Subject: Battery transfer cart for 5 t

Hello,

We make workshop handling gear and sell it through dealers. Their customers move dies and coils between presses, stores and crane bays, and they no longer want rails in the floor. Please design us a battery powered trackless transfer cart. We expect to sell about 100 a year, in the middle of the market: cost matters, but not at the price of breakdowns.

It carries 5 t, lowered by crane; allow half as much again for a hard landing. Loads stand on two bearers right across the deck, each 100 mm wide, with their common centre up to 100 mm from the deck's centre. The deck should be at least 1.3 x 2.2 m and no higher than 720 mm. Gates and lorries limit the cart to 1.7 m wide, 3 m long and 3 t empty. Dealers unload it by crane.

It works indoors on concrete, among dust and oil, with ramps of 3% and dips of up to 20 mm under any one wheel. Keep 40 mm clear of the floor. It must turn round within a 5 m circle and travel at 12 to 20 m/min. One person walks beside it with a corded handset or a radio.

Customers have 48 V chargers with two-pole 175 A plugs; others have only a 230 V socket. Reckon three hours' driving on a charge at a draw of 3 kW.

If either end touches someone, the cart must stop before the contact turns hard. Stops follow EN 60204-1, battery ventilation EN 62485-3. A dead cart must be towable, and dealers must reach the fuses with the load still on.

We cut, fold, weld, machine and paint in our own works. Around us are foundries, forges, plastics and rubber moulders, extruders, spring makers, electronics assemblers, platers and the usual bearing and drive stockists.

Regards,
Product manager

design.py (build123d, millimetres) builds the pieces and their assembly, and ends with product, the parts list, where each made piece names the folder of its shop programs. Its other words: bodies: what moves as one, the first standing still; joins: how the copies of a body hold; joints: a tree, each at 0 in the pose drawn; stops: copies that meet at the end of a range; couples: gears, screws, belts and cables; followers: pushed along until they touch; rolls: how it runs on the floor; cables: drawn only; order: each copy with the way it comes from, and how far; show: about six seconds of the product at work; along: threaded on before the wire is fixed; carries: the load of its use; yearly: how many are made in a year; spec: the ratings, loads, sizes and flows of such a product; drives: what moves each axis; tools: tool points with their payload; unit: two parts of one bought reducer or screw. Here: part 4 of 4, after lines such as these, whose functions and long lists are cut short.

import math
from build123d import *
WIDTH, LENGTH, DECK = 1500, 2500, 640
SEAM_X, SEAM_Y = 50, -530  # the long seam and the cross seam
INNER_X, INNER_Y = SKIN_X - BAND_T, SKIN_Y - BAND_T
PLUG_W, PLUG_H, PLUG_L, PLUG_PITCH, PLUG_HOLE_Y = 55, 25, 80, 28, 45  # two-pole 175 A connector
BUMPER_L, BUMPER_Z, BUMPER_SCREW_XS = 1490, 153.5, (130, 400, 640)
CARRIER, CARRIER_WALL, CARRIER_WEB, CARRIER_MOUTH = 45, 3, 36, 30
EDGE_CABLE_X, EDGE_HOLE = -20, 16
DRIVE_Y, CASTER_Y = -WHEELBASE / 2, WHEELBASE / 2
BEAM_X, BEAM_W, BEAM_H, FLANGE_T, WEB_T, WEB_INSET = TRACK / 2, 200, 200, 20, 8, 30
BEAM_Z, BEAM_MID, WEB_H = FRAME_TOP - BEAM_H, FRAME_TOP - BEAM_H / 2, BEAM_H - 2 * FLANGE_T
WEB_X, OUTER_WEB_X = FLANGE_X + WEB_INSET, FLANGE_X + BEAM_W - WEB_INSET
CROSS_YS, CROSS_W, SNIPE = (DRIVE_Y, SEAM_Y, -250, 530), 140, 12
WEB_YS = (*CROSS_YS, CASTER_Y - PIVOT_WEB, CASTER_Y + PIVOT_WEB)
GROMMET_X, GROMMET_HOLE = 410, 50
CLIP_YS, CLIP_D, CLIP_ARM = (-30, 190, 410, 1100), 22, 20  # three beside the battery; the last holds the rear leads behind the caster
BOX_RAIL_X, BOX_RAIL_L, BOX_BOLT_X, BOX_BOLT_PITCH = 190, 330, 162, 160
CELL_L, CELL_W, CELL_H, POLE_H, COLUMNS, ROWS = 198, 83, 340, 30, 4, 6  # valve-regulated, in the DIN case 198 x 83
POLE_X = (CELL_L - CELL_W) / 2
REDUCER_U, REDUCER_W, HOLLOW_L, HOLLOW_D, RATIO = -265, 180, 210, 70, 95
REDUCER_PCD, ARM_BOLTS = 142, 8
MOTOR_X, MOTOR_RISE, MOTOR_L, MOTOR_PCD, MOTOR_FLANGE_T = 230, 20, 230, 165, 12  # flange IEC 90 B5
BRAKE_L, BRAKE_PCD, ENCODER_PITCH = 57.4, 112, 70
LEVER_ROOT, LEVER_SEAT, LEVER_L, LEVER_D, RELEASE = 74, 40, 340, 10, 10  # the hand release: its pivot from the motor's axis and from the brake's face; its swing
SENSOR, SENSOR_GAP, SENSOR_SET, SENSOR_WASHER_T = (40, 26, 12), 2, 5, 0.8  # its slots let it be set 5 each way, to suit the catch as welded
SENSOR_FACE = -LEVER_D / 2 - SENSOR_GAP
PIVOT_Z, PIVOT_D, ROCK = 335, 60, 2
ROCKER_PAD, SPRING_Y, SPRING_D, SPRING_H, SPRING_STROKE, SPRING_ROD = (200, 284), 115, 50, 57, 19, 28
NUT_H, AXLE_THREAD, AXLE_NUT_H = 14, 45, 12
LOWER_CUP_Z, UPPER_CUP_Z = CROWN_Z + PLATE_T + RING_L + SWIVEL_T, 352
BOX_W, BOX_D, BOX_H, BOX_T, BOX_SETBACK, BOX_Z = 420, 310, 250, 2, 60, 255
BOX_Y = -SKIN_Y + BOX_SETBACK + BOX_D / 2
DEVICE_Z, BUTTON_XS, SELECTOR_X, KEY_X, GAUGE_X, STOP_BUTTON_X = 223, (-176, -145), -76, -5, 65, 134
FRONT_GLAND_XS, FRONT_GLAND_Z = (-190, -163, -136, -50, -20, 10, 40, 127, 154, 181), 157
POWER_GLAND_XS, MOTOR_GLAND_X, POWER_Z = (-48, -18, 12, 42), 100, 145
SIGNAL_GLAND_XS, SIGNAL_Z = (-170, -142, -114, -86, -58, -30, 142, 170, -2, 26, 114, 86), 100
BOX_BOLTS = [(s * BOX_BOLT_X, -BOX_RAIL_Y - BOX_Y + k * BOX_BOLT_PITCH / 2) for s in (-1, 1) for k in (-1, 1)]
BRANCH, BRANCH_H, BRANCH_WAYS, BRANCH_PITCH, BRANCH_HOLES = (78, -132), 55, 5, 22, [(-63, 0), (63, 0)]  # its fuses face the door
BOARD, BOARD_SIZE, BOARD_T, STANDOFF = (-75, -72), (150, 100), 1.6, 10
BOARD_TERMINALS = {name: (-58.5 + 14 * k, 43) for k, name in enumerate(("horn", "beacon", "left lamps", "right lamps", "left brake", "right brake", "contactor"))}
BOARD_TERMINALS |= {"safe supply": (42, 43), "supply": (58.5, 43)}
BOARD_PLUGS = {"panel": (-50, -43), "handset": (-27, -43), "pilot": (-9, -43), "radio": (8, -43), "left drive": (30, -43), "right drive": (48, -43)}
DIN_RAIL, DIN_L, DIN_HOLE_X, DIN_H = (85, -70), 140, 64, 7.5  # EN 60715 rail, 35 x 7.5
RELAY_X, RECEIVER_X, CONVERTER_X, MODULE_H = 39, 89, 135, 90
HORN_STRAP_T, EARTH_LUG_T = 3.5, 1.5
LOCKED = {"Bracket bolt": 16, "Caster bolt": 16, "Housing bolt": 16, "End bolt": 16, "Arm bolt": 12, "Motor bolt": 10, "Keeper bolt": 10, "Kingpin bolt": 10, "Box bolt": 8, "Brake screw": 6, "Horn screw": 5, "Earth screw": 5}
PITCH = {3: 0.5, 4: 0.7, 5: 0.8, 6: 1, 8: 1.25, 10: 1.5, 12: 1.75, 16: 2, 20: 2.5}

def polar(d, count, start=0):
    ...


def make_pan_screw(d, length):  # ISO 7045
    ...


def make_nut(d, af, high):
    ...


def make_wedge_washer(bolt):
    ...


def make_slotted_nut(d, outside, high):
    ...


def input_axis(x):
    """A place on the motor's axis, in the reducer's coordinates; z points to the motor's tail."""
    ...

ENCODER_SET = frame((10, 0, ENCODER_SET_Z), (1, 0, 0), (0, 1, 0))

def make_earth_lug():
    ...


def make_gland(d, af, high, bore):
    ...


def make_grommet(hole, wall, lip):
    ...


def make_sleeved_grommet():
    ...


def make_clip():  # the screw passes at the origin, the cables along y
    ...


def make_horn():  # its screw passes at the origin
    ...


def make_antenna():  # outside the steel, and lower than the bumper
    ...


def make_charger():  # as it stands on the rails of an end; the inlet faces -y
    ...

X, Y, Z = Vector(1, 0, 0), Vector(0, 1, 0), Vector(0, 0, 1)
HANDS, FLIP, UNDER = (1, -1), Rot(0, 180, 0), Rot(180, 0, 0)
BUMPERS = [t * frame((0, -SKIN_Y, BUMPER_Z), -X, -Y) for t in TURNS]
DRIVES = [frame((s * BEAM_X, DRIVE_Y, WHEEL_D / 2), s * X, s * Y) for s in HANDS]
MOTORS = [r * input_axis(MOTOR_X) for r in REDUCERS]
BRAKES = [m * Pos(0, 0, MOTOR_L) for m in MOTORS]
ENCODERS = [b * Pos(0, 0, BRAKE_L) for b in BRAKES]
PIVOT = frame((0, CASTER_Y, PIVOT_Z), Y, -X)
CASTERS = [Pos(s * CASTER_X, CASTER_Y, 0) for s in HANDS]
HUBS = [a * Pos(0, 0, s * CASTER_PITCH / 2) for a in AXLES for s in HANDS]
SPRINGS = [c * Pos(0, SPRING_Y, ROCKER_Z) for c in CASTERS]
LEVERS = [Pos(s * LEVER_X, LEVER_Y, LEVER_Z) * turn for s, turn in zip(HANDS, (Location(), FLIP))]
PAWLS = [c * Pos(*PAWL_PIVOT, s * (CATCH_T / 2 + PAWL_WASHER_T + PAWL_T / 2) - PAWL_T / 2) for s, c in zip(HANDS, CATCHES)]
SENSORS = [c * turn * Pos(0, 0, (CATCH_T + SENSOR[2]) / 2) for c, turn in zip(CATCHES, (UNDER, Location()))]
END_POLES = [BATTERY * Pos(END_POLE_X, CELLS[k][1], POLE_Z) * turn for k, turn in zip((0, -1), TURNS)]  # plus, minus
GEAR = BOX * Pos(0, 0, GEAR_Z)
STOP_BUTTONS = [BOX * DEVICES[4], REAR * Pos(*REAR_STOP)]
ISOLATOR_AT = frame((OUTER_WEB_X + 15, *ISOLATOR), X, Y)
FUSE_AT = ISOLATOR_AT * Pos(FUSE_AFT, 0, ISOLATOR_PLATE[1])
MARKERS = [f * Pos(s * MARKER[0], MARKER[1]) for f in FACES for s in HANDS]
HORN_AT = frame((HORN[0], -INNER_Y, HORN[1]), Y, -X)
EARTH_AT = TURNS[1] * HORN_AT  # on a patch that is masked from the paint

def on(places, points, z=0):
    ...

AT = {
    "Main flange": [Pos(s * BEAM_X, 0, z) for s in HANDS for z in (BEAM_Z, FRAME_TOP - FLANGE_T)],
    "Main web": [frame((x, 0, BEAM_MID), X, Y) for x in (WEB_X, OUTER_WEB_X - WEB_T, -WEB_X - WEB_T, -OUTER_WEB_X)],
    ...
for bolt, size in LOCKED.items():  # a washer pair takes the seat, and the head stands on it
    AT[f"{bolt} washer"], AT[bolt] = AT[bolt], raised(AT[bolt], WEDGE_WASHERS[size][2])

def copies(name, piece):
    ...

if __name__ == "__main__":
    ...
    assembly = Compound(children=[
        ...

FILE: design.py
        *copies("Gauge nut", make_slotted_nut(36, 44, 4)),  # Gauge nut
        *copies("Small gland", make_gland(16, 19, 23, 10.4)),  # Small gland
        *copies("Small lock nut", make_nut(16, 19, 2.8)),  # Small lock nut
        *copies("Large gland", make_gland(25, 30, 30, 17)),  # Large gland
        *copies("Large lock nut", make_nut(25, 30, 3.5)),  # Large lock nut
        *copies("Charger", make_charger()),  # Charger
        *copies("Horn", make_horn()),  # Horn
        *copies("Horn screw", make_pan_screw(5, 10)),  # Horn screw
        *copies("Horn screw washer", make_wedge_washer("Horn screw")),  # Horn screw washer
        *copies("Earth lug", make_earth_lug()),  # Earth lug
        *copies("Earth screw", make_pan_screw(5, 8)),  # Earth screw
        *copies("Earth screw washer", make_wedge_washer("Earth screw")),  # Earth screw washer
        *copies("Antenna", make_antenna()),  # Antenna
        *copies("Antenna nut", make_nut(16, 19, 2.8)),  # Antenna nut
        *copies("Grommet", make_grommet(GROMMET_HOLE, WEB_T, 3)),  # Grommet
        *copies("Edge grommet", make_sleeved_grommet()),  # Edge grommet
        *copies("Cable clip", make_clip()),  # Cable clip
        *copies("Clip screw", make_pan_screw(6, 10)),  # Clip screw
    ])


# ================================================================ cables
def cable(d, colour, *corners):
    """A run on the frame through these corners, each bent to 3.5 diameters."""
    points = [Vector(*c) for c in corners]
    ways = [(b - a).normalized() for a, b in zip(points, points[1:])]
    through = [(points[0], ways[0])]
    for corner, before, after in zip(points[1:], ways, ways[1:]):
        reach = 3.5 * d * math.tan(math.radians(before.get_angle(after)) / 2)
        through += [(corner - before * reach, before), (corner + after * reach, after)]
    through.append((points[-1], ways[-1]))
    return {"d": d, "finish": f"{colour} rubber", "through": [["frame", [round(v, 2) for v in p], [round(v, 4) for v in w]] for p, w in through]}


def boxed(x, y, z):
    return (x, BOX_Y + y, BOX_Z + z)


def spot(place, x=0, y=0, z=0):
    return tuple((place * Pos(x, y, z)).position)


def above(point, z):
    return (point[0], point[1], BOX_Z + z)


def hop(d, colour, a, b, z):
    """From one terminal in the control box to another."""
    return cable(d, colour, a, above(a, z), above(b, z), b)


def board_pin(name, shift=0):
    x, y = {**BOARD_TERMINALS, **BOARD_PLUGS}[name]
    return spot(AT["Control board"][0], x + shift, y, BOARD_T)


def module_pin(x, end):
    return spot(GEAR, x, DIN_RAIL[1] + 38 * end, MODULE_H - 25)


def forward(terminal, k, d, z, side, *lead):
    """From a terminal out through front gland k, and slanting down to that side as far as the height z, which is above the door."""
    x, y = FRONT_GLAND_XS[k], -BOX_D / 2 - 24 - 3.5 * d
    lead = lead or (above(terminal, FRONT_GLAND_Z), boxed(x, -BOX_D / 2 + (22 if terminal[1] < BOX_Y - 90 else 35), FRONT_GLAND_Z))
    return [terminal, *lead, boxed(x, y, FRONT_GLAND_Z), (x + side * (BOX_Z + FRONT_GLAND_Z - z), BOX_Y + y, z)]


def past_door(terminal, k, d, z, x, low):
    """Out through front gland k, along above the door at the height z, and down beside it at x."""
    y = BOX_Y - BOX_D / 2 - 12
    return [*forward(terminal, k, d, z, math.copysign(1, x)), (x, y, z), (x, y, low)]


def to_plug(terminal, k, d, z, x, room, end, *lead):
    """Out through front gland k, aft between box and charge bracket at x, and round into the connector's back."""
    return [*forward(terminal, k, d, z, 1, *lead), (x, -INNER_Y + 42, z), (x, end[1] + room, z), (end[0], end[1] + room, end[2]), end]


def from_behind(end, z, room=45):
    """Along at the height z, then up or down, and into a device on the front."""
    x, y, high = end
    return [(x, y + room, z), (x, y + room, high), end]


def aft(terminal, x, z, turn):
    """From a terminal out through the back gland at x, z."""
    return [terminal, above(terminal, z), *([boxed(x, turn, z)] if abs(terminal[0] - x) > 0.1 else [])]


def along_beam(x, z, side, dx, dz, last):
    """From a back gland up into the frame, then through the grommets and clips as far as y = last."""
    y, high = (DRIVE_Y + SEAM_Y) / 2 + (25 if z == SIGNAL_Z else -25), BEAM_MID + dz
    web, clip = side * GROMMET_X + dx, side * (WEB_X - CLIP_D / 2 - 2) + dx
    run = [(web, -210), (clip, CLIP_YS[0] - 50), (clip, CLIP_YS[2] + 25), (web, CROSS_YS[3] - 25), (web, WEB_YS[-1] + 25), (clip, CLIP_YS[3] - 50)]
    return [(x, y, BOX_Z + z), (x, y, high), (web, y, high), *[(a, b, high) for a, b in run if b < last]]


def off_beam(side, dx, dz, y, z):
    """From the last clip aft to y, then slanting inboard past the flange and down to the height z."""
    x, high = side * (WEB_X - CLIP_D / 2 - 2) + dx, BEAM_MID + dz
    return [(x, y, high), (x - side * (high - z) * math.tan(math.radians(35)), y, z)]


def to_rear(terminal, k, dx, dz, y, end, d=5, straight=False):
    x = SIGNAL_GLAND_XS[k]
    return cable(d, "grey", *aft(terminal, x, SIGNAL_Z, 0), *along_beam(x, SIGNAL_Z, -1, dx, dz, y), *off_beam(-1, dx, dz, y, end[2]), *([] if straight else [(end[0], INNER_Y - 60, end[2])]), end)


def to_charger(colour, terminal, k, dx, y):
    x, z = POWER_GLAND_XS[k], BOX_Z + 45
    return cable(6, colour, *aft(terminal, x, POWER_Z, 125), *along_beam(x, POWER_Z, 1, dx, -5.5, y), *off_beam(1, dx, -5.5, y, z), (BOX_RAIL_X, y, z))


def to_motor_tail(colour, terminal, k, turn, end):
    x, z = SIGNAL_GLAND_XS[k], BOX_Z + SIGNAL_Z
    return cable(6, colour, *aft(terminal, x, SIGNAL_Z, turn), (x, end[1] - 90, z), (end[0], end[1], z), end)


def to_sensor(k):
    """Through the first grommet of its side, then down past the main flange and straight to the sensor."""
    x, side, end = SIGNAL_GLAND_XS[10 + k], HANDS[k], spot(SENSORS[k], SENSOR_FACE - SENSOR[0])
    web, y = side * (GROMMET_X + 12), end[1] - 30
    return cable(4, "yellow", *aft(module_pin(RELAY_X + 21 - 17 * k, 1), x, SIGNAL_Z, 0), *along_beam(x, SIGNAL_Z, side, 12 * side, 12, y),
                 (web, SEAM_Y + 30, BEAM_MID + 12), (web, SEAM_Y + CROSS_W / 2 + 30, BEAM_Z - 10), (end[0], y, end[2]), end)


def to_motor(k):
    stud, end, z = spot(AT["Motor controller"][k], 0, 15, 58), spot(MOTORS[k], 0, 110, MOTOR_L - 70), BOX_Z + POWER_Z
    return cable(16, "black", stud, above(stud, POWER_Z), (stud[0], DRIVE_Y + 60, z), (end[0], end[1], z), end)


def from_device(x, depth, terminal, z, colour="blue"):
    y = -BOX_D / 2 + 70
    return cable(4, colour, boxed(x, depth - BOX_D / 2, DEVICE_Z), boxed(x, y, DEVICE_Z), boxed(x, y, z), above(terminal, z), terminal)


def stud(k, pole):
    return spot(AT["Motor controller"][k], 22 * pole, -18, 58)


def drive_pin(k, shift):
    return spot(AT["Motor controller"][k], shift, -47, 56)


def bus(pole, y):
    return spot(AT["Bus block"][0], 18 * pole, y, 44)


def branch(way, feed=False):
    """From the left: both controllers, on one feed; key switch, on-board charger and charge connector on the other."""
    return spot(AT["Branch fuses"][0], (way - (BRANCH_WAYS - 1) / 2) * BRANCH_PITCH, 7 if feed else -7, BRANCH_H)


LIVE, SWITCHED = spot(AT["Contactor"][0], 12, -14, 74), spot(AT["Contactor"][0], -12, 14, 74)
COIL, MIRROR = spot(AT["Contactor"][0], -14, -20, 62), spot(AT["Contactor"][0], 14, 22, 62)
PLUS, MINUS = (spot(p, 0, -40, 6.5) for p in END_POLES)
FUSE_IN, FUSE_OUT = spot(FUSE_AT, -30, -20, 30), spot(FUSE_AT, 30, -20, 30)
ISOLATOR_IN, ISOLATOR_OUT = spot(ISOLATOR_AT, 18, 0, -67), spot(ISOLATOR_AT, -18, 0, -67)
EDGES = [spot(b, CARRIER_WEB, 0, -EDGE_CABLE_X) for b in BUMPERS]
LAMPS = [spot(m, z=-12) for m in MARKERS]
PLUG_BACK = [spot(AT["Charge connector"][0], x, PLUG_L, PLUG_H / 2) for x in (-14, 0, 14)]
EARTH = spot(EARTH_AT, -20, 0, 3.5)
HORN_BACK, RISER_X, MINUS_Y = spot(HORN_AT, 0, 75, HORN_STRAP_T + 36), GROMMET_X - 11, 453

# Rails, all insulated from the frame:
#   48 V, 240 Ah, 150 A: cells > main fuse > isolator > contactor (200 A) > branch fuses, all in 25 mm2 (125 C); from there 80 A and 16 mm2 to each controller.
#     The contactor's live stud is the branch fuses' second feed (25 mm2): 80 A to the charge connector (16 mm2), 40 A to the on-board charger (30 A, 6 mm2), 10 A to the key switch.
#   48 V keyed, 4 A: key switch > bus block > converter, gauge and both controllers' key inputs. With the key off nothing draws current, the contactor is open and
#     the brakes are closed, and either charger still works. Left on, converter and controllers cut off under 42 V.
#     Precharge: each controller runs its logic and fills its DC link from its key input; the board closes the contactor once both report 90% of the battery's voltage.
#   24 V, 10 A: converter > safety relay and control board (8 A fuse). Behind that fuse: 3 A for lamps and horn, 5 A for the relay's contacts,
#     and a resettable fuse of 0.35 A each for panel, handset, charge pilot and radio receiver.
#   24 V safe, 2.5 A: from the board through both channels of the relay's instant contacts and back > two brakes (1.25 A each).
#   24 V late, 0.6 A: likewise through its delayed contacts > contactor coil. Each coil empties into a 65 V clamp on the board, so the brakes close in 0.04 to 0.07 s.
#   5 V, 0.1 A: the board's regulator > its processor and RS-485 driver.
# Mains stays inside the sealed charger; a 4 mm2 lead bonds its earth terminal to a stud on the frame.
# Motors: 36 A rated, limited to 63 A (1450 N m at the wheel) and 1450 rpm, 3 x 10 mm2 from their controllers. Encoders: 8 cores to their controllers. Controllers: RS-485 from the board.
# Inputs of the safety relay, two channels each: both emergency stops on the body, the handset's stop (4 of its 12 poles), the radio's stop (it also opens without a signal), both bumper strips,
#   both release sensors (on only while the brake's lever is at rest; half a degree of swing, or a broken lead, is a stop that no reset clears);
#   one channel each: the charger's interlock (open while mains is plugged in), the contactor's mirror contact (no reset while it is welded), the reset button, the selector (handset or radio).
# Its outputs: the safe and the late rail, and to each controller two torque-off channels and a permit for each direction.
#   Every stop is of category 1 (EN 60204-1): permits and safe rail drop at once, both controllers brake at 1.6 m/s2 within 0.02 s, and the brakes take over as they close;
#   0.25 s later torque-off and contactor follow. From 0.25 m/s with 5 t that is 5 + 19 = 24 mm of the 50 that the rubber has left. The brakes alone need 31 to 44.
#   With a strip still pressed, the reset button gives back both rails and the permit away from it alone, so the cart backs off.
# Lamps (0.1 A each), beacon (0.2 A), horn (1.5 A): board outputs. Buttons, selector, handset, charge pilot, radio: board inputs.
CABLES = [
    cable(10, "red", PLUS, (PLUS[0], -150, PLUS[2]), (PLUS[0], -150, 235), (490, -150, 235), (*FUSE_IN[:2], 235), FUSE_IN),
    cable(10, "red", FUSE_OUT, (*FUSE_OUT[:2], 255), (500, FUSE_OUT[1], 255), (500, ISOLATOR_IN[1], 255), (500, *ISOLATOR_IN[1:]), ISOLATOR_IN),
    cable(10, "red", *aft(LIVE, POWER_GLAND_XS[2], POWER_Z, 0), *along_beam(POWER_GLAND_XS[2], POWER_Z, 1, -11, 0, -250), (RISER_X, ISOLATOR_OUT[1], BEAM_MID), (RISER_X, *ISOLATOR_OUT[1:]), ISOLATOR_OUT),
    cable(10, "black", *aft(bus(-1, 20), POWER_GLAND_XS[1], POWER_Z, 0), *along_beam(POWER_GLAND_XS[1], POWER_Z, 1, 0, 5, 0), (WEB_X - CLIP_D / 2 - 2, MINUS_Y, BEAM_MID + 5),
          (MINUS[0], MINUS_Y, BEAM_MID + 5), (MINUS[0], MINUS_Y, MINUS[2]), MINUS),
    to_charger("black", bus(-1, 10), 0, -4, 1150),
    to_charger("red", branch(3), 3, 4, 1130),
    cable(4, "#9acd32", EARTH, (EARTH[0] - 60, EARTH[1], EARTH[2]), (BOX_RAIL_X + 60, INNER_Y - 60, BOX_Z + 35), (BOX_RAIL_X, INNER_Y - 60, BOX_Z + 35)),
    hop(10, "red", SWITCHED, branch(0.5, feed=True), 126),
    *[hop(8, "red", branch(1 - k), stud(k, 1), 140) for k in (0, 1)],
    *[hop(8, "black", bus(-1, -16 + 12 * k), stud(k, -1), 116) for k in (0, 1)],
    hop(10, "red", LIVE, branch(2.5, feed=True), 134),
    from_device(KEY_X + 6, 47, branch(2), 191, "red"),
    from_device(KEY_X - 6, 47, bus(1, -22), 191, "red"),
    *[hop(3, "red", bus(1, 8 + 12 * k), drive_pin(k, 7), 100 + 4 * k) for k in (0, 1)],
    *[hop(5, "yellow", module_pin(RELAY_X + 18 - 36 * k, 1), drive_pin(k, -7), 120) for k in (0, 1)],
    hop(4, "yellow", MIRROR, module_pin(RELAY_X + 13, 1), 152),
    hop(4, "yellow", module_pin(RECEIVER_X + 15, -1), module_pin(RELAY_X + 18, -1), 120),
    hop(4, "red", bus(1, -8), module_pin(CONVERTER_X + 8, 1), 110),
    hop(4, "black", bus(-1, -24), module_pin(CONVERTER_X - 8, 1), 130),
    hop(5, "blue", module_pin(CONVERTER_X, -1), board_pin("supply"), 122),
    hop(4, "blue", module_pin(CONVERTER_X + 10, -1), module_pin(RELAY_X - 6, -1), 114),
    hop(5, "blue", module_pin(RELAY_X - 7, 1), board_pin("safe supply"), 112),
    hop(4, "blue", COIL, board_pin("contactor"), 104),
    hop(4, "grey", module_pin(RECEIVER_X - 15, -1), board_pin("radio"), 110),
    hop(4, "grey", drive_pin(0, -15), board_pin("right drive"), 134),
    hop(4, "grey", drive_pin(1, 15), board_pin("left drive"), 134),
    *[from_device(x, 47, board_pin("panel", 2.5 * k - 4), 176 + 5 * k) for k, x in enumerate((*BUTTON_XS, SELECTOR_X))],
    *[from_device(GAUGE_X + 8 * pole, 45, module_pin(CONVERTER_X + 3 * pole, 1), 176 - 4 * pole, colour) for pole, colour in ((1, "red"), (-1, "black"))],
    from_device(STOP_BUTTON_X, 47, module_pin(RELAY_X + 6, -1), 186),
    *[from_device(x + 6, 47, module_pin(RELAY_X - 19 + 4 * k, -1), 195, "yellow") for k, x in enumerate((BUTTON_XS[1], SELECTOR_X))],
    *[to_motor(k) for k in (0, 1)],
    *[to_sensor(k) for k in (0, 1)],
    to_motor_tail("black", board_pin("right brake"), 6, 0, spot(BRAKES[0], 0, 78, 40)),
    to_motor_tail("black", board_pin("left brake"), 1, 0, spot(BRAKES[1], 0, 78, 40)),
    to_motor_tail("green", drive_pin(0, 15), 7, 60, spot(ENCODERS[0], 0, 43, 18)),
    to_motor_tail("green", drive_pin(1, -15), 0, 60, spot(ENCODERS[1], 0, 43, 18)),
    cable(5, "black", *forward(board_pin("beacon"), 0, 5, 391, -1), *from_behind(spot(AT["Beacon"][0], z=-16), 391)),
    cable(5, "black", *forward(board_pin("left lamps"), 1, 5, 371, -1), *from_behind(LAMPS[1], 371)),
    cable(5, "black", *past_door(board_pin("horn"), 2, 5, 386, -215, HORN_BACK[2]), (-300, HORN_BACK[1], HORN_BACK[2]), (HORN_BACK[0], HORN_BACK[1] + 50, HORN_BACK[2]), HORN_BACK),
    cable(5, "black", *past_door(module_pin(RELAY_X - 11, -1), 3, 5, 377, -200, 192), (EDGE_CABLE_X, -INNER_Y + 40, 192), (EDGE_CABLE_X, -INNER_Y + 40, BUMPER_Z), EDGES[0]),
    cable(4, "yellow", *past_door(module_pin(RELAY_X, -1), 4, 4, 377, 180, 265), *from_behind(spot(AT["Handset socket"][0], -6, 0, -16), 265)),
    cable(6, "black", *past_door(board_pin("handset"), 5, 6, 384, 190, 272), *from_behind(spot(AT["Handset socket"][0], z=-16), 272)),
    cable(5, "black", *past_door(board_pin("right lamps"), 6, 5, 391, 200, 285), *from_behind(LAMPS[0], 285)),
    cable(4, "black", *to_plug(board_pin("pilot"), 7, 4, 397, 228, 60, PLUG_BACK[1])),
    cable(8, "black", *to_plug(bus(-1, -10), 8, 8, 371, 256, 75, PLUG_BACK[2])),
    cable(8, "red", *to_plug(branch(4), 9, 8, 379, 244, 45, PLUG_BACK[0], above(branch(4), 122), boxed(115, -50, 130), boxed(FRONT_GLAND_XS[9], -50, FRONT_GLAND_Z))),
    to_rear(board_pin("left lamps", 2), 2, -3.5, -3.5, 1146, LAMPS[2]),
    to_rear(board_pin("right lamps", 2), 3, 3.5, -3.5, 1138, LAMPS[3]),
    to_rear(module_pin(RELAY_X + 7, 1), 4, -3.5, 3.5, 1162, EDGES[1]),
    to_rear(module_pin(RELAY_X, 1), 5, 3.5, 3.5, 1154, spot(STOP_BUTTONS[1], z=-47)),
    to_rear(module_pin(RELAY_X - 13, 1), 8, 0, -8, 1130, (-BOX_RAIL_X, 1130, BOX_Z + 45), 4, straight=True),
    to_rear(module_pin(RECEIVER_X - 15, 1), 9, 0, 8, 1170, spot(AT["Antenna"][0], z=-14), 4),
]


# ================================================================ copies, joins and order
RIGHT, LEFT = SIDE_NAMES = ("right", "left")


def every(*names):
    return [f"{name}-{k + 1}" for name in names for k in range(len(AT[name]))]


def nth(name, *numbers):
    return [f"{name}-{k}" for k in numbers]


def half(k, *names):
    """The right (0) or left (1) half of these pieces' copies."""
    return [copy for name in names for copy in every(name)[k * len(AT[name]) // 2:(k + 1) * len(AT[name]) // 2]]


def quarter(k, *names):
    """The copies that belong to caster wheel k, counted from the right."""
    return [copy for name in names for copy in every(name)[k * len(AT[name]) // 4:(k + 1) * len(AT[name]) // 4]]


def join(kind, these, those):
    return [[a, b, kind] for a in these for b in those]


def pairs(kind, these, those):
    return [[a, b, kind] for a, b in zip(these, those, strict=True)]


def put(names, way=None, travel=150):
    return [{"put": names, **({"from": [round(v, 4) for v in way], "travel": travel} if way else {})}]


def pour(names):
    return [{"put": names, "in_place": "poured"}]


def fit(names, travel=80, sense=1):
    """Each copy comes along its own z; those that share a way go in one step."""
    steps = {}
    for copy in names:
        name, _, k = copy.rpartition("-")
        steps.setdefault(tuple(round(sense * v, 4) + 0 for v in Plane(AT[name][int(k) - 1]).z_dir), []).append(copy)
    return [{"put": some, "from": list(way), "travel": travel} for way, some in steps.items()]


def bolt_up(names, travel=80):
    """Each washer pair, then its bolt."""
    return fit([" washer-".join(copy.rsplit("-", 1)) for copy in names], travel) + fit(names, travel)


def lowered(names, travel):
    """Down into the open control box, then along its own z."""
    return [{"put": step["put"], "path": [[travel * v for v in step["from"]], [0, 0, BOX_H]]} for step in fit(names)]


def group(name, *steps):
    return [{"group": name, "steps": [step for some in steps for step in some]}]


LOWER_FLANGES = nth("Cross flange", 1, 2, 3, 4) + ["Pivot flange-1"]
UPPER_FLANGES = ["Cross flange-5", "Seam flange-1", "Cross flange-6", "Cross flange-7", "Pivot flange-2"]
# MIG fillets and butt seams; those under the skin are laid from inside
WELDS = [
    *[w for k in (0, 1) for w in join("weld", half(k, "Main web"), half(k, "Main flange"))],
    *[w for k in range(4) for w in join("weld", nth("Cross web", k + 1), [LOWER_FLANGES[k], UPPER_FLANGES[k]])],
    *join("weld", nth("Cross web", 5, 6), every("Pivot flange")),
    *join("weld", every("Cross web"), nth("Main web", 1, 3)),
    *join("weld", LOWER_FLANGES, nth("Main flange", 1, 3)), *join("weld", UPPER_FLANGES, nth("Main flange", 2, 4)),
    ["Deck tab-1", UPPER_FLANGES[0], "weld"],
    *[w for k in (0, 1) for w in join("weld", half(k, "Vent duct"), half(k, "Main web"))],
    *[w for k in (0, 1) for w in join("weld", half(k, "Outrigger", "Lifting lug"), [*nth("Main web", 2 * k + 2), *half(k, "Side ledge", "Side band")])],
    *pairs("weld", every("Lifting boss"), every("Lifting lug")),
    *[w for k in (0, 1) for w in join("weld", half(k, "Lifting boss"), half(k, "Side band"))],
    *pairs("weld", every("Side ledge"), every("Side band")),
    *pairs("weld", every("End ledge"), every("End band")),
    *join("weld", every("End ledge", "End band"), nth("Main flange", 2, 4)),
    *pairs("weld", every("End frame"), every("End band")),
    ["Tow lug-1", "End band-2", "weld"],
    *join("weld", every("End frame"), nth("Main web", 1, 2, 3, 4)),
    *[w for post, end, side in ((1, 1, 1), (2, 2, 1), (3, 2, 2), (4, 1, 2)) for w in join("weld", nth("Corner post", post), [f"End band-{end}", f"End frame-{end}", f"Side band-{side}", f"Side rail-{side}"])],
    *[w for k in (0, 1) for w in join("weld", half(k, "Side post"), half(k, "Side band", "Side rail"))],
    *[w for k in (0, 1) for w in join("weld", half(k, "End rail", "Box rail"), half(k, "End frame"))],
    *pairs("weld", every("Box stay", "Charger stay"), nth("Box rail", 1, 2, 4, 3)),
    *join("weld", every("Charger stay"), ["Pivot flange-1"]),
    ["Isolator plate-1", "Main flange-1", "weld"],
    *pairs("weld", every("Drive pad", "Box stay", "Release catch"), 3 * nth("Main flange", 1, 3)),
    *join("weld", every("Pivot hanger", "Rocker stop"), ["Pivot flange-1"]),
    *join("weld", every("Battery strap"), nth("Main flange", 1, 3)),
    *pairs("weld", every("Seam seat"), UPPER_FLANGES[2:4]),
    *join("weld", every("Seam rib"), ["Seam beam-1"]),
    *[w for k in (0, 1) for w in join("weld", half(k, "Bracket cheek", "Bracket rib"), half(k, "Bracket top")) + join("weld", half(k, "Bracket rib"), half(k, "Bracket cheek"))],
    *pairs("weld", every("Torque pin"), every("Bracket cheek")[1::2]),
    *pairs("weld", every("Arm boss"), every("Torque arm")),
    *join("weld", every("Rocker boss", "Rocker rib", "Rocker flange", "Rocker belly", "Rocker pad"), every("Rocker plate")),
    *join("weld", every("Rocker rib"), ["Rocker flange-1"]),
    *pairs("weld", every("Rocker rib", "Rocker belly"), 2 * every("Rocker pad")),
    *[w for k in (0, 1) for w in join("weld", half(k, "Fork leg"), half(k, "Fork crown"))],
    *pairs("weld", every("Swivel sleeve"), every("Caster plate")),
    *join("weld", every("Tray end"), ["Tray-1"]),
]
JOINS = [
    *WELDS,
    *pairs("glue", every("Near facing", "Left facing", "Right facing"), every("Near plate", "Left plate", "Right plate")),
    *[j for k in (0, 1) for j in join("glue", half(k, "Bumper plug"), half(k, "Bumper rubber"))],
    *pairs("overmould", every("Drive tyre", "Caster tyre"), every("Wheel centre", "Caster centre")),
    *[j for k in (0, 1) for j in join("press", half(k, "Bracket dowel"), half(k, "Bracket top")) + join("press", half(k, "Swivel cup", "Swivel seal"), half(k, "Swivel sleeve"))],
    *[j for k in range(4) for j in join("press", quarter(k, "Hub cup", "Hub seal"), quarter(k, "Caster centre"))],
    *pairs("press", every("Housing seal", "Cover seal", "Arm bush", "Kingpin"), every("Bearing housing", "Inner cover", "Arm boss", "Fork crown")),
    *join("press", every("Rocker bush"), ["Rocker boss-1"]),
    *[j for k in (0, 1) for j in join("press", half(k, "Wheel bearing inner ring"), half(k, "Drive shaft"))],
    *join("press", every("Lid nut", "Door nut"), ["Control box-1"]), *join("press", every("Hatch nut"), ["Box lid-1"]),  # self-clinching: the sheet flows into the nut's groove
    *join("snap", every("Safety relay", "Radio receiver", "Converter"), ["Top-hat rail-1"]),
    *pairs("snap", every("Grommet"), every("Cross web")[1:] * 2),
    *pairs("snap", every("Edge grommet"), every("End frame")),
    ["Isolator key-1", "Isolator body-1", "snap"],
    ["Handset insert-1", "Handset socket-1", "press"],  # as sold, it is keyed in its shell
    ["Cargo-1", "Left facing-1", "rests"],
]

def drive_unit(k):
    def own(*names):
        return half(k, *names)

    side, out = SIDE_NAMES[k], HANDS[k] * X
    housings = [s for h, seal in zip(own("Bearing housing"), own("Housing seal")) for s in group(h.lower(), put([h]), fit([seal], 40, -1))]
    bearings = [s for way, *rings in zip((out, -out), own("Wheel bearing outer ring"), own("Wheel bearing inner ring")) for s in put(rings, way, 300)]
    return group(
        f"{side} drive",
        put(own("Bracket top")), put(own("Bracket rib"), -Z), put(own("Bracket cheek"), -Z), fit(own("Torque pin")), fit(own("Bracket dowel")),
        group(f"{side} wheel", put(own("Wheel centre")), pour(own("Drive tyre"))), put([f"@{side} wheel"], -Z, 320),
        group(f"{side} shaft", put(own("Drive shaft")), fit(own("Wheel key"))), put([f"@{side} shaft"], -out, 320),
        put(own("Wheel spacer"), out),
        housings, *[put([f"@{h.lower()}"], way, 300) for h, way in zip(own("Bearing housing"), (out, -out))],
        bolt_up(own("Housing bolt")), bearings, fit(own("Shaft nut"), 300),
        group(f"{side} inner cover", put(own("Inner cover")), fit(own("Cover seal"), 40, -1)), put([f"@{side} inner cover"], -out, 300),
        fit(own("Outer cover")), fit(own("Cover screw")), fit(own("Housing nipple")), fit(own("Reducer key"), 30),
        group(f"{side} gear motor",
              put(own("Reducer case", "Reducer output", "Reducer input")), put(own("Motor stator", "Motor rotor"), Y), bolt_up(own("Motor bolt"), 350),
              put(own("Brake body", "Brake disc", "Brake lever"), Y), bolt_up(own("Brake screw"), 120), put(own("Encoder body", "Encoder hub"), Y), fit(own("Encoder screw", "Encoder set screw")),
              group(f"{side} arm", put(own("Torque arm")), put(own("Arm boss"), out), fit(own("Arm bush"))), put([f"@{side} arm"], out), bolt_up(own("Arm bolt"))),
        put([f"@{side} gear motor"], -out, 300), fit(own("End washer")), bolt_up(own("End bolt")), fit(own("Pin washer")), fit(own("Pin nut")),
    ) + put([f"@{side} drive"], -Z, 450)


def caster_wheel(k):
    def own(*names):
        return quarter(k, *names)

    first, second = zip(own("Hub cup"), own("Hub cone"))
    rings = half(k // 2, "Seal ring")[1 + 2 * (k % 2):3 + 2 * (k % 2)]
    return group(f"caster wheel {k + 1}", put(own("Caster centre")), pour(own("Caster tyre")), fit(first), put(own("Cone spacer"), -X), fit(second),
                 fit(own("Hub seal"), sense=-1), fit(rings, sense=-1)) + put([f"@caster wheel {k + 1}"], -Z, 250)


def caster(k):
    def own(*names):
        return half(k, *names)

    side, (lower, upper) = SIDE_NAMES[k], zip(own("Swivel cup"), own("Swivel cone"))
    return group(
        f"{side} caster",
        put(own("Caster plate")), put(own("Swivel sleeve"), -Z), fit(lower), fit(own("Swivel seal"), sense=-1), fit(own("Swivel spacer")), fit(upper),
        group(f"{side} fork", put(own("Fork crown")), put(own("Fork leg"), -Z), put(own("Kingpin"), -Z), bolt_up(own("Kingpin bolt"), 200), put(own("Seal ring")[:1], Z)),
        put([f"@{side} fork"], -Z), fit(own("Kingpin nut")),
        caster_wheel(2 * k), caster_wheel(2 * k + 1), put(own("Fork shim"), -Z), put(own("Caster axle"), X, 260), fit(own("Axle nut")),
    ) + put([f"@{side} caster"], -Z)


def device(name, parts, k, nut):
    """A 22 mm device: its head from the front, its nut and contacts from behind."""
    head, mover, contacts = (f"{name} {part}-{k}" for part in ("bezel", parts, "contacts"))
    return fit([head, mover]) + fit(nth("Panel nut", nut), 40) + fit([contacts], 40, -1)


def lamp(k):
    return fit(nth("Marker lamp", k)) + fit(nth("Marker screw", 2 * k - 1, 2 * k))


ORDER = [
    # the frame
    *put(["Main flange-1"]), *put(LOWER_FLANGES, -X), *put(["Main flange-3"], -X),
    *put(nth("Main web", 1, 3), Z, 200), *put(nth("Main web", 2, 4), Z, 200), *put(every("Cross web"), Z, 200),
    *put(half(0, "Vent duct"), X, 200), *put(half(1, "Vent duct"), -X, 200),
    *put(nth("Main flange", 2, 4), Z), *put(UPPER_FLANGES, Z), *put(["Deck tab-1"], Z),
    *[s for k in (0, 1) for names in (("Outrigger", "Lifting lug"), ("Lifting boss",), ("Side ledge",), ("Side band",)) for s in put(half(k, *names), HANDS[k] * X)],
    *put(every("End ledge"), Z), *fit(every("End band")), *fit(every("End frame")), *put(["Tow lug-1"], Y),
    *put(every("Isolator plate", "Release catch", "Drive pad", "Pivot hanger", "Rocker stop", "Battery strap"), -Z, 400),
    *put(["Seam seat-1"], Y, 100), *put(["Seam seat-2"], -Y, 100),
    *put(every("Box rail"), -Z, 300), *put(every("Box stay", "Charger stay"), -Z, 400), *put(every("End rail"), -Z), *put(every("Side post"), -Z, 500), *put(every("Side rail"), -Z),
    *[s for k, way in enumerate((X - Y, X + Y, Y - X, -X - Y)) for s in put(nth("Corner post", k + 1), way.normalized())],
    *fit(every("Grommet", "Edge grommet"), 40), *fit(every("Cable clip")), *fit(every("Clip screw")), *fit(every("Horn", "Earth lug")), *bolt_up(every("Horn screw", "Earth screw")),
    {"put": ["Isolator body-1"], "path": [[-25, 0, 0], [0, 0, -400]]}, *fit(["Panel nut-8"], 150), *fit(["Isolator key-1"], 150),
    *fit(["Fuse holder-1"], 150), *fit(every("Fuse screw"), 150),
    # running gear
    *drive_unit(0), *drive_unit(1), *bolt_up(every("Bracket bolt"), 400),
    *fit(every("Release sensor")), *fit(every("Sensor screw")), *fit(every("Sensor washer"), 40), *fit(every("Sensor nut"), 40),
    *[s for k in (0, 1) for s in group(f"{SIDE_NAMES[k]} pawl", put(half(k, "Pawl screw")), put(half(k, "Release pawl"), -HANDS[k] * X, 40), put(half(k, "Pawl washer"), -HANDS[k] * X, 40))
      + [{"put": [f"@{SIDE_NAMES[k]} pawl"], "path": [[HANDS[k] * 25, 0, 0], [0, 0, 40], [HANDS[k] * 200, 0, 0]]}]],
    *group("rocker", put(["Rocker plate-1"]), put(every("Rocker boss", "Rocker flange", "Rocker belly"), Y, 200), put(every("Rocker rib"), Y, 200), put(["Rocker plate-2"], Y), put(every("Rocker pad"), -Z), fit(every("Rocker bush")),
           caster(0), caster(1), bolt_up(every("Caster bolt")), fit(every("Swivel cap")), fit(every("Swivel cap screw")), fit(every("Rocker spring body", "Rocker spring rod"))),
    *put(["@rocker"], -Z, 450), *put(every("Pivot shim"), -Z, 200), *put(["Rocker pin-1"], Y, 260),
    {"put": ["Keeper-1"], "path": [[0, 0, 12], [0, 80, 0]]}, *bolt_up(every("Keeper bolt")), *fit(every("Pin nipple")),
    # battery
    *group("battery", put(["Tray-1"]), put(every("Tray end"), Z, 450), put(every("Cell"), Z, 450), put(every("Hold-down bar"), Z), fit(every("Bar bolt")),
           put(every("Cell link", "Cable lug"), Z), fit(every("Pole bolt")), fit(every("Lid spacer")), fit(["Battery lid-1"], 120), fit(every("Battery lid screw"))),
    *put(["@battery"], Z, 600), *fit(every("Tray bolt"), 600),
    *group("seam support", put(["Seam beam-1"]), put(every("Seam rib"), -Z)), *put(["@seam support"], Z), *fit(every("Seam screw")),
    # controls
    *group("controls",
           put(["Control box-1"]), fit(every("Lid nut", "Door nut"), 20),
           group("gear tray", put(["Gear plate-1"]), fit(every("Motor controller", "Contactor", "Bus block", "Branch fuses", "Top-hat rail", "Standoff")), fit(every("Foot screw", "Rail screw")),
                 fit(every("Safety relay", "Radio receiver", "Converter", "Control board")), fit(every("Board screw"))),
           put(["@gear tray"], Z, 260), fit(every("Gear plate screw")),
           fit(every("Small gland", "Large gland")), lowered(every("Small lock nut") + nth("Large lock nut", 1, 2), 15), fit(["Charge gauge-1"]), lowered(["Gauge nut-1"], 50),
           device("Push button", "cap", 1, 1), device("Push button", "cap", 2, 2), device("Selector", "handle", 1, 3), device("Key switch", "lock", 1, 4), device("Emergency stop", "head", 1, 5),
           group("lid", put(["Box lid-1"]), fit(every("Hatch nut"), 20)), put(["@lid"], Z, 260), fit(every("Lid screw"))),
    *put(["@controls"], -Y, 420), *put(["Charger-1"], Y, 300), *bolt_up(every("Box bolt"), 250),
    *group("charge port", put(["Charge bracket-1"]), fit(["Charge connector-1"]), fit(every("Connector screw")), fit(every("Connector nut"))),
    {"put": ["@charge port"], "path": [[0, 70, 0], [0, 0, -400]]},
    # skin
    *group("left front", put(["Left panel-1"]), lamp(2), fit(["Beacon-1"]), fit(["Panel nut-7"])),
    *group("right front", put(["Right panel-1"]), lamp(1), fit(["Handset socket-1", "Handset insert-1"]), fit(every("Socket screw"))),
    *group("left rear", put(["Rear panel-1"]), lamp(3)), *group("right rear", put(["Rear panel-2"]), lamp(4)),
    *group("middle rear", put(["Rear cover-1"]), device("Emergency stop", "head", 2, 6), fit(["Antenna-1"]), fit(["Antenna nut-1"])),
    *put(["@left front"], -Y), *put(["@right front"], -Y), *put(["Front apron-1"], -Y), *put(["@left rear"], Y), *put(["@right rear"], Y), *put(["@middle rear"], Y),
    *put(half(0, "End skirt") + ["Isolator skirt-1"], X), *put(half(1, "End skirt") + ["Vent skirt-1"], -X),
    *fit(every("Panel screw", "Skirt screw", "Bracket screw")),
    *[s for k in (0, 1) for s in put(half(k, "Bumper carrier"), -HANDS[k] * Y) + fit(half(k, "Bumper screw")) + put(half(k, "Switch strip"), -HANDS[k] * Y)],
    *put(every("Bumper rubber"), X, BUMPER_L + 80), *fit(every("Bumper cap")), *fit(every("Bumper cap screw")), *fit(every("Bumper plug")),
    # the harness is wired through the hatch; then the deck
    *fit(["Box hatch-1"], 200), *fit(every("Hatch screw"), 200),
    *put(every("Near plate", "Left plate", "Right plate"), Z), *fit(every("Deck screw")), *put(every("Near facing", "Left facing", "Right facing"), Z), *put(["Cargo-1"], Z),
    # after the test run, the way to the fuses is closed
    *fit(["Box door-1"], 200), *fit(every("Door screw"), 200), {"put": ["Front cover-1"], "path": [[0, 0, 12], [0, -150, 0]]}, *fit(every("Front cover screw")),
]


# ================================================================ product
OLIVE, BLUE, BLACK, GREY, ZINC, STEEL = "#98a078 paint", "#1673d6 paint", "#1c1c1c paint", "#aab0b4 paint", "zinc steel", "bright steel"
S235, S355, C45, ALLOY = "mild steel S235", "structural steel S355", "steel C45", "alloy steel 42CrMo4"


def made(material, finish, *names, **more):
    return {name: {"folder": name.lower().replace(" ", "_").replace("-", "_"), "material": material, "finish": finish, **more} for name in names}


def standard(size, *names, finish=ZINC):
    return {name: {"bought": size, "finish": finish} for name in names}


def unit(size, *parts):
    """The parts of one bought unit: name, material, finish, grams, and its threads if it has any."""
    return {name: {"bought": size, "material": material, "finish": finish, "grams": grams, **({"threads": threads[0]} if threads else {})} for name, material, finish, grams, *threads in parts}


def thread(male, d, pitch, z0, z1, places=(Location(),)):
    return [{"male": male, "d": d, "pitch": pitch, "from": [round(v, 3) for v in spot(p, z=z0)], "to": [round(v, 3) for v in spot(p, z=z1)]} for p in places]


def tapped_at(d, depth, places):
    return thread(False, d, PITCH[d], 0, -depth, places)


BARREL, HERE = thread(True, 22, 1.5, 0, -16), [Location()]
RACE, BLACK_PLASTIC, GREY_PLASTIC, RED_PLASTIC = "bearing steel 100Cr6", "black plastic", "grey plastic", "#c8141e plastic"


def panel_device(size, name, part, bezel, finish):
    return unit(size, (f"{name} bezel", "PA6", bezel, 12, BARREL), (f"{name} {part}", "PA6", finish, 8), (f"{name} contacts", "PA6", GREY_PLASTIC, 22))


PIECES = {
    **made(S235, OLIVE, "Main flange", "Main web", "Cross flange", "Seam flange", "Deck tab", "Vent duct", "Pivot flange", "Cross web", "Outrigger", "Lifting lug", "Lifting boss", "End band", "Tow lug", "Side band", "End ledge", "Side ledge", "End frame",
           "Side post", "Side rail", "End rail", "Box rail", "Box stay", "Charger stay", "Isolator plate", "Release catch", "Drive pad", "Pivot hanger", "Rocker stop", "Battery strap", "Seam seat", "Seam beam", "Seam rib",
           "Left panel", "Right panel", "Front cover", "Front apron", "Rear panel", "Rear cover", "End skirt", "Isolator skirt", "Vent skirt"),
    **made(S235, "#1f4fc4 paint", "Corner post"),
    **made(S235, BLACK, "Near plate", "Left plate", "Right plate", "Tray", "Tray end"),
    **made("rubber NBR", "#55524f rubber", "Near facing", "Left facing", "Right facing"),
    **made("aluminium 6063-T6", BLUE, "Bumper carrier"),
    **made("aluminium 5052-H32", BLUE, "Bumper cap"),
    **made("rubber EPDM", "black rubber", "Bumper rubber", "Bumper plug"),
    **made(S355, BLACK, "Bracket top", "Bracket cheek", "Bracket rib", "Torque pin", "Torque arm", "Arm boss", "Rocker plate", "Rocker boss", "Rocker rib", "Rocker flange", "Rocker belly", "Rocker pad", "Caster plate", "Swivel sleeve", "Fork crown", "Fork leg"),
    **made("cast steel", BLACK, "Wheel centre", "Caster centre"),
    **made("rubber PU", "#8a5a3c rubber", "Drive tyre", "Caster tyre"),  # cast polyurethane, 95 Shore A
    **made("cast iron", BLACK, "Bearing housing"),
    **made(ALLOY, STEEL, "Drive shaft", "Kingpin", "Caster axle", "Rocker pin"),
    **made(C45, "blackened steel", "Wheel spacer", "Seal ring", "Cone spacer", "Swivel spacer", "Outer cover", "Inner cover"),
    **made(S235, ZINC, "End washer", "Keeper", "Swivel cap", "Charge bracket", "Release pawl"),
    **made("phosphor bronze", "bronze", "Rocker bush"),
    **made("acetal (POM)", BLACK_PLASTIC, "Hold-down bar"),
    **made("PP", GREY_PLASTIC, "Battery lid"),
    **made("copper", "tin", "Cell link"),
    **made("steel DC01", GREY, "Control box", "Box lid", "Box hatch", "Box door"),
    **made("aluminium 5052-H32", "aluminium", "Gear plate"),
    **made("FR4", "green", "Control board"),
    **{f"{bolt} washer": {"bought": f"wedge-locking washer pair DIN 25201-4 for M{d}", "material": C45, "finish": ZINC, "grams": round(d ** 3 / 600 + 0.3, 1)} for bolt, d in LOCKED.items()},
    # Screws that have no locking washer or nut are set with thread locker, which is not listed as a join
    **standard("ISO10642 M10x25", "Deck screw"), **standard("ISO10642 M10x35", "Seam screw"),
    **standard("ISO4017 M16x40", "End bolt", "Caster bolt"), **standard("ISO4017 M16x45", "Bracket bolt"), **standard("ISO4762 M16x50", "Housing bolt"),
    **standard("ISO4017 M12x30", "Arm bolt"), **standard("ISO4017 M10x30", "Kingpin bolt"), **standard("ISO4017 M10x25", "Motor bolt", "Keeper bolt"), **standard("ISO4017 M10x20", "Pole bolt"), **standard("ISO4017 M10x16", "Tray bolt"),
    **standard("ISO4017 M8x25", "Bar bolt"), **standard("ISO4017 M8x20", "Box bolt"),
    **standard("ISO4762 M6x70", "Brake screw"), **standard("ISO4762 M6x40", "Connector screw"), **standard("ISO4762 M6x20", "Cover screw"), **standard("ISO4762 M5x12", "Swivel cap screw"),
    **standard("ISO7045 M6x45", "Battery lid screw"), **standard("ISO7045 M6x10", "Skirt screw", "Clip screw"), **standard("ISO7045 M5x16", "Foot screw"), **standard("ISO7045 M5x12", "Bumper screw"),
    **standard("ISO7045 M5x10", "Horn screw"), **standard("ISO7045 M5x8", "Panel screw", "Front cover screw", "Lid screw", "Hatch screw", "Door screw", "Earth screw"),
    **standard("ISO7045 M4x25", "Sensor screw"), **standard("ISO7045 M4x12", "Bumper cap screw", "Bracket screw", "Gear plate screw"), **standard("ISO7045 M4x10", "Encoder screw", "Rail screw", "Fuse screw"),
    **standard("ISO7045 M3x10", "Marker screw", finish="blackened steel"), **standard("ISO7045 M3x8", "Socket screw"), **standard("ISO7045 M3x6", "Board screw"),
    **standard("ISO7040 M16", "Pin nut"), **standard("ISO7040 M6", "Connector nut"), **standard("CLINCH M5", "Lid nut", "Hatch nut", "Door nut"), **standard("ISO7089 M8", "Pawl washer"),
    **standard("ISO10511 M4", "Sensor nut"), **standard("ISO7089 M4", "Sensor washer"),
    **standard("ISO2338 16x40", "Bracket dowel", finish=STEEL), **standard("ISO4026 M4x4", "Encoder set screw", finish="blackened steel"),
    **unit("parallel key DIN6885 A 20 x 12 x 100, steel C45", ("Wheel key", C45, STEEL, 180)),
    **unit("parallel key DIN6885 A 14 x 9 x 180, steel C45", ("Reducer key", C45, STEEL, 175)),
    **unit("shoulder screw 8 x 10, M6, ISO 7379, 12.9", ("Pawl screw", ALLOY, "blackened steel", 11, thread(True, 6, 1, 0, -11))),
    **unit("heavy washer DIN 6340, 17 x 45 x 6", ("Pin washer", C45, ZINC, 64)),
    **unit("shim rings DIN 988, 60 x 75, to suit", ("Pivot shim", "spring steel", STEEL, 25)),
    **unit("shim rings DIN 988, 50 x 62, to suit", ("Fork shim", "spring steel", STEEL, 12)),
    **unit("nylon spacer 6.4 x 12 x 25", ("Lid spacer", "PA6", "white plastic", 2.3)),
    **unit("shaft nut with locking insert KMK12, M60x2", ("Shaft nut", C45, "blackened steel", 230, thread(False, 60, 2, 0, NUT_H))),
    **unit("shaft nut with locking insert KMK10, M50x1.5", ("Kingpin nut", C45, "blackened steel", 190, thread(False, 50, 1.5, 0, NUT_H))),
    **unit("shaft nut with locking insert KMK9, M45x1.5", ("Axle nut", C45, "blackened steel", 150, thread(False, AXLE_THREAD, 1.5, 0, AXLE_NUT_H))),
    **unit("straight grease nipple JB/T 7940.1, M8x1", ("Housing nipple", S235, ZINC, 4, thread(True, 8, 1, 0, -5.5))),
    **unit("grease nipple M8x1, DIN 71412 C, 90 degrees", ("Pin nipple", ZINC, ZINC, 9.1, thread(True, 8, 1, 0, -5.5))),  # both point up, clear of the charger
    **{name: unit("rotary shaft seal 70 x 90 x 10, type A, nbr", (name, "rubber", "black rubber", 55))[name] for name in ("Housing seal", "Swivel seal", "Hub seal")},
    **unit("rotary shaft seal 55 x 72 x 8, type A, nbr", ("Cover seal", "rubber", "black rubber", 32)),
    **unit("spherical roller bearing 22212, 60 x 110 x 28", ("Wheel bearing outer ring", RACE, "ground steel", 430), ("Wheel bearing inner ring", RACE, "ground steel", 720)),
    **unit("taper roller bearing 30210, 50 x 90 x 21.75", ("Hub cup", RACE, "ground steel", 178), ("Hub cone", RACE, "ground steel", 362)),
    **unit("taper roller bearing 33210, 50 x 90 x 32", ("Swivel cup", RACE, "ground steel", 280), ("Swivel cone", RACE, "ground steel", 570)),
    **unit("rubber-metal bush 40 x 75 x 70, 12 kN radial", ("Arm bush", "rubber", "black rubber", 760)),
    **unit("nitrogen gas spring for dies, 50 x 77, stroke 19, 4600 N at the start (charged to 75 bar), M12 stud",
           ("Rocker spring body", ALLOY, "blackened steel", 660, thread(True, 12, 1.75, 0, -16)), ("Rocker spring rod", ALLOY, "chrome", 210)),
    **unit("helical-bevel reducer, size 77, 95:1, 1550 N m, hollow shaft 50, input IEC 90 B5",
           ("Reducer case", "cast iron", "#262c33 paint", 46000, tapped_at(10, 16, on([input_axis(MOTOR_X)], polar(MOTOR_PCD, 4, 45))) + tapped_at(12, 21, on([Location(), UNDER], polar(REDUCER_PCD, ARM_BOLTS, 22.5), REDUCER_W / 2))),
           ("Reducer output", ALLOY, STEEL, 8500), ("Reducer input", ALLOY, STEEL, 1500)),
    **unit("brushless DC motor 48 V 1.5 kW, 1500 rpm, 9.5 N m, IP54, IEC 90 B5, second shaft end",
           ("Motor stator", "aluminium A380", "#262c33 paint", 15500, tapped_at(6, 16, on(HERE, polar(BRAKE_PCD, 3, 30), MOTOR_L))), ("Motor rotor", C45, STEEL, 6500)),
    **unit("spring-applied brake 16 N m, 24 V, bore 20, 128 x 57.4, flange, hand release with a 340 lever",
           ("Brake body", S235, BLACK, 3400, tapped_at(4, 10, on(HERE, polar(ENCODER_PITCH, 2), BRAKE_L))), ("Brake disc", S235, "black", 255), ("Brake lever", S235, ZINC, 240)),
    **unit("inductive safety sensor 24 V, 40 x 26 x 12, two outputs, on within 4 mm of steel, IP67", ("Release sensor", "PBT-GF30", "yellow plastic", 30)),
    **unit("hollow-shaft encoder 58 mm, 1024 lines with commutation tracks, bore 12", ("Encoder body", "aluminium A380", "aluminium", 220), ("Encoder hub", "stainless steel 304", STEEL, 60, tapped_at(4, 4, [ENCODER_SET]))),
    **unit("sealed lead-acid traction cell 2 V 240 Ah, 198 x 83 x 370", ("Cell", "PP", "#3f9b3c plastic", 17500, tapped_at(10, 22, on(HERE, polar(2 * POLE_X, 2), CELL_H + POLE_H)))),
    **unit("cable lug 25 mm2, M10", ("Cable lug", "copper", "tin", 22)),
    **unit("tubular cable lug 4 mm2, M5", ("Earth lug", "copper", "tin", 4)),
    **unit("five-way fuse block with two feeds and 80 V fuses: 80 A and 80 A; 10 A, 40 A and 80 A", ("Branch fuses", "PA6", BLACK_PLASTIC, 260)),
    **unit("fuse holder with snap-on cover and 150 A 80 V strip fuse", ("Fuse holder", "PA6", BLACK_PLASTIC, 180)),
    **unit("battery isolator switch 48 V 200 A", ("Isolator body", "PA6", BLACK_PLASTIC, 260, thread(True, 22, 1.5, 0, 16)), ("Isolator key", "PA6", RED_PLASTIC, 15)),
    **unit("brushless motor controller 48 V, 45 A rated, 100 A peak, RS-485, key input with precharge, two torque-off inputs, direction permits with quick stop", ("Motor controller", "aluminium A380", "#30343a paint", 1100)),
    **unit("DC contactor 48 V 200 A, coil 24 V 14 W, with mirror contact", ("Contactor", "PA6", BLACK_PLASTIC, 650)),
    **unit("two-pole distribution block 160 A", ("Bus block", "PA6", GREY_PLASTIC, 200)),
    **unit("top-hat rail EN 60715 35 x 7.5 x 140", ("Top-hat rail", S235, ZINC, 48)),
    **unit("configurable two-channel safety relay 24 V, 45 wide, 20 inputs for stop buttons, sensors and edges, instant and delayed contacts 6 A, 4 safe outputs", ("Safety relay", "PA6", "yellow plastic", 300)),
    **unit("radio remote receiver 433 MHz 24 V, with two stop contacts", ("Radio receiver", "ABS", GREY_PLASTIC, 260)),
    **unit("isolated DC-DC converter 48 V to 24 V 240 W, fused, with inrush limit and cut-off under 42 V", ("Converter", "aluminium 5052-H32", "aluminium", 650)),
    **unit("brass board pillar M3, 10 high, with a stud", ("Standoff", "brass C360", "brass", 2, thread(True, 3, 0.5, 0, -6) + thread(False, 3, 0.5, STANDOFF, STANDOFF - 7))),
    **panel_device("push button LA38-20, flush, for a 22 mm hole, 2 NO, 10 A", "Push button", "cap", BLACK_PLASTIC, "yellow plastic"),
    **panel_device("selector switch LA38-20X/2, for a 22 mm hole, 2 NO, 10 A", "Selector", "handle", "chrome", BLACK_PLASTIC),
    **panel_device("vehicle key switch for a 22 mm hole, 1 NO, 10 A at 48 V DC", "Key switch", "lock", BLACK_PLASTIC, "chrome"),
    **panel_device("emergency stop LA38-02ZS, latching mushroom, for a 22 mm hole, 2 NC, 10 A", "Emergency stop", "head", BLACK_PLASTIC, RED_PLASTIC),
    **unit("slotted round panel nut M22x1.5, 28 wide, 3.5 thick, brass", ("Panel nut", "brass C360", "nickel", 6, thread(False, 22, 1.5, 0, 3.5))),
    **unit("battery charge gauge 48 V with hour meter, 36 mm panel hole", ("Charge gauge", "ABS", BLACK_PLASTIC, 45, thread(True, 36, 1.5, 0, -20)), ("Gauge nut", "ABS", BLACK_PLASTIC, 3, thread(False, 36, 1.5, 0, 4))),
    **unit("nylon cable gland MG16, for 4 to 10 mm", ("Small gland", "PA6", "dark grey plastic", 7, thread(True, 16, 1.5, 0, -8))),
    **unit("nylon cable gland MG25, for 12 to 17 mm", ("Large gland", "PA6", "dark grey plastic", 20, thread(True, 25, 1.5, 0, -8))),
    **{name: unit("hex lock nut M16x1.5, 19 across flats, 2.8 high", (name, "brass C360", "nickel", 3, thread(False, 16, 1.5, 0, 2.8)))[name] for name in ("Small lock nut", "Antenna nut")},
    **unit("hex lock nut M25x1.5, 30 across flats, 3.5 high", ("Large lock nut", "brass C360", "nickel", 8, thread(False, 25, 1.5, 0, 3.5))),
    **unit("circular panel socket with square flange, 12 poles, 25 mm hole, 5 A", ("Handset socket", "brass C360", "nickel", 55), ("Handset insert", "bakelite", "#2a1c18 plastic", 14)),
    **unit("two-pole battery connector 175 A with pilot contacts", ("Charge connector", "PC", "#f07830 plastic", 150)),
    **unit("LED marker lamp 24 V 2 W, red, 88 x 50", ("Marker lamp", "PC", RED_PLASTIC, 55)),
    **unit("LED flashing lamp 24 V 4 W, red, 62 mm", ("Beacon", "PC", "#e01820 plastic", 70, BARREL)),
    **unit("safety edge switch strip 24 V, four wires, 1484 long", ("Switch strip", "TPE", BLACK_PLASTIC, 205)),
    **unit("disc horn 24 V 36 W", ("Horn", S235, BLACK, 260)),
    **unit("low-profile panel antenna 433 MHz, 70 x 30, M16 stud", ("Antenna", "ABS", BLACK_PLASTIC, 110, thread(True, 16, 1.5, 0, -14))),
    **unit("sealed on-board battery charger 48 V 30 A, isolated, fused 230 V IEC C20 inlet, earth terminal, drive interlock contact", ("Charger", "aluminium A380", "aluminium", 9500, tapped_at(8, 16, [Pos(x, y + BOX_Y) * UNDER for x, y in BOX_BOLTS]))),
    "Grommet": {"bought": "rubber grommet for a 50 mm hole, 50 x 40, 8 mm panel", "material": "rubber", "finish": "black rubber", "grams": 16},
    "Edge grommet": {"bought": "sleeved rubber grommet for a 16 mm hole, 16 x 6, 5 mm panel", "material": "rubber", "finish": "black rubber", "grams": 3},
    **unit("cushioned cable clamp, R type, 22 mm, for an M6 screw", ("Cable clip", S235, ZINC, 17)),
    "Cargo": {"bought": "spare solid wheel 310 x 120", "material": "rubber", "finish": "#26272b rubber", "grams": 25000, "prop": True},
}
AXLE_SPEED = round(1450 / RATIO * 6)  # degrees a second: 14.9 m/min
WHEEL_PARTS = ("Wheel centre", "Drive tyre", "Drive shaft", "Wheel key", "Reducer key", "Wheel spacer", "Wheel bearing inner ring", "Shaft nut", "Reducer output", "End washer", "End bolt", "End bolt washer")
FORK_PARTS = ("Fork crown", "Fork leg", "Kingpin", "Kingpin bolt", "Kingpin bolt washer", "Kingpin nut", "Swivel cone", "Swivel spacer", "Seal ring", "Fork shim", "Caster axle", "Axle nut", "Cone spacer", "Hub cone")
ROCKER_PARTS = ("Rocker plate", "Rocker boss", "Rocker rib", "Rocker flange", "Rocker belly", "Rocker pad", "Rocker bush", "Caster plate", "Caster bolt", "Caster bolt washer", "Swivel sleeve", "Swivel cup", "Swivel seal", "Swivel cap", "Swivel cap screw", "Rocker spring body")
CASTER_WHEELS = ("right caster", "right inner caster", "left inner caster", "left caster")


def hinge(name, body, place, axis, **more):
    return {"name": name, "type": "hinge", "on": body, "moves": name, "at": [round(v, 3) for v in place.position], "axis": list(axis), **more}


product = {
    "name": "Battery trackless transfer cart, 5 t",
    "yearly": 100,
    "pieces": PIECES,
    "bodies": {
        "frame": every("Main flange"),
        **{f"{side} wheel": half(k, *WHEEL_PARTS) for k, side in enumerate(SIDE_NAMES)},
        **{f"{side} rotor": half(k, "Motor rotor", "Reducer input", "Brake disc", "Encoder hub", "Encoder set screw") for k, side in enumerate(SIDE_NAMES)},
        "rocker": every(*ROCKER_PARTS),
        **{f"{side} swivel": half(k, *FORK_PARTS) for k, side in enumerate(SIDE_NAMES)},
        **{name: quarter(k, "Caster centre", "Caster tyre", "Hub cup", "Hub seal") for k, name in enumerate(CASTER_WHEELS)},
        **{f"{side} spring": half(k, "Rocker spring rod") for k, side in enumerate(SIDE_NAMES)},
        **{f"{side} release": half(k, "Brake lever") for k, side in enumerate(SIDE_NAMES)},
        **{f"{side} pawl": half(k, "Release pawl") for k, side in enumerate(SIDE_NAMES)},
    },
    "joins": JOINS,
    "joints": [
        *[hinge(f"{side} wheel", "frame", DRIVES[k], X) for k, side in enumerate(SIDE_NAMES)],
        *[hinge(f"{side} rotor", "frame", MOTORS[k], Y) for k, side in enumerate(SIDE_NAMES)],
        hinge("rocker", "frame", PIVOT, Y, range=[-ROCK, ROCK], holds_by="load"),  # a balance beam: an uneven floor rocks it
        *[hinge(f"{side} swivel", "rocker", CASTERS[k] * Pos(0, 0, LOWER_CUP_Z), Z) for k, side in enumerate(SIDE_NAMES)],
        *[hinge(name, f"{SIDE_NAMES[k // 2]} swivel", HUBS[k], X) for k, name in enumerate(CASTER_WHEELS)],
        *[hinge(f"{side} spring", "rocker", SPRINGS[k], Z, type="slide", range=[-SPRING_STROKE, 0]) for k, side in enumerate(SIDE_NAMES)],
        *[hinge(f"{side} release", "frame", LEVERS[k], HANDS[k] * Z, range=[0, RELEASE], holds_by=half(k, "Release pawl", "Brake lever")) for k, side in enumerate(SIDE_NAMES)],
        *[hinge(f"{side} pawl", "frame", PAWLS[k], X, range=[-8, 0]) for k, side in enumerate(SIDE_NAMES)],
    ],
    "stops": [{"joint": "rocker", "at": -s * ROCK, "between": ["Rocker plate-1", f"Rocker stop-{k + 1}"]} for k, s in enumerate(HANDS)]
    + [{"joint": f"{side} release", "at": RELEASE, "between": half(k, "Brake lever", "Release catch")} for k, side in enumerate(SIDE_NAMES)],
    "followers": [{"joint": f"{side} spring", "between": [f"Rocker spring rod-{k + 1}", f"Main flange-{2 * k + 1}"], "toward": 1} for k, side in enumerate(SIDE_NAMES)]
    + [{"joint": f"{side} pawl", "between": half(k, "Release pawl", "Brake lever"), "toward": -1} for k, side in enumerate(SIDE_NAMES)],
    "couples": [{"follows": f"{side} rotor", "drive": f"{side} wheel", "ratio": RATIO, "between": half(k, "Reducer input", "Reducer output"), "unit": True} for k, side in enumerate(SIDE_NAMES)],
    "drives": [{"joint": f"{side} wheel", "by": half(k, "Motor stator", "Motor rotor"), "rated": 800, "peak": 1450, "speed": AXLE_SPEED, "brake": True} for k, side in enumerate(SIDE_NAMES)],
    "rolls": {"along": [0, -1, 0], "wheels": [[name, tyre] for name, tyre in zip(("right wheel", "left wheel", *CASTER_WHEELS), every("Drive tyre", "Caster tyre"))]},
    "tools": [{"on": "Left facing-1", "at": [0, 0, DECK], "payload_kg": 5000}],
    "carries": [{"on": ["Near facing-1", "Left facing-1", "Right facing-1"], "newtons": 49000}],
    "spec": {"size": [WIDTH, None, None], "grams": 2700000, "volts": 48, "watts": 3000, "run_hours": 3},
    "cables": CABLES,
    "order": ORDER,
    "show": [
        {"light": True, "seconds": 0.5},
        {"move": {"roll": 500}, "seconds": 2},
        {"move": {"left swivel": 180, "right swivel": 180}, "seconds": 1},
        {"move": {"roll": 0}, "seconds": 2},
        {"move": {"left swivel": 0, "right swivel": 0}, "seconds": 1},
    ],
}
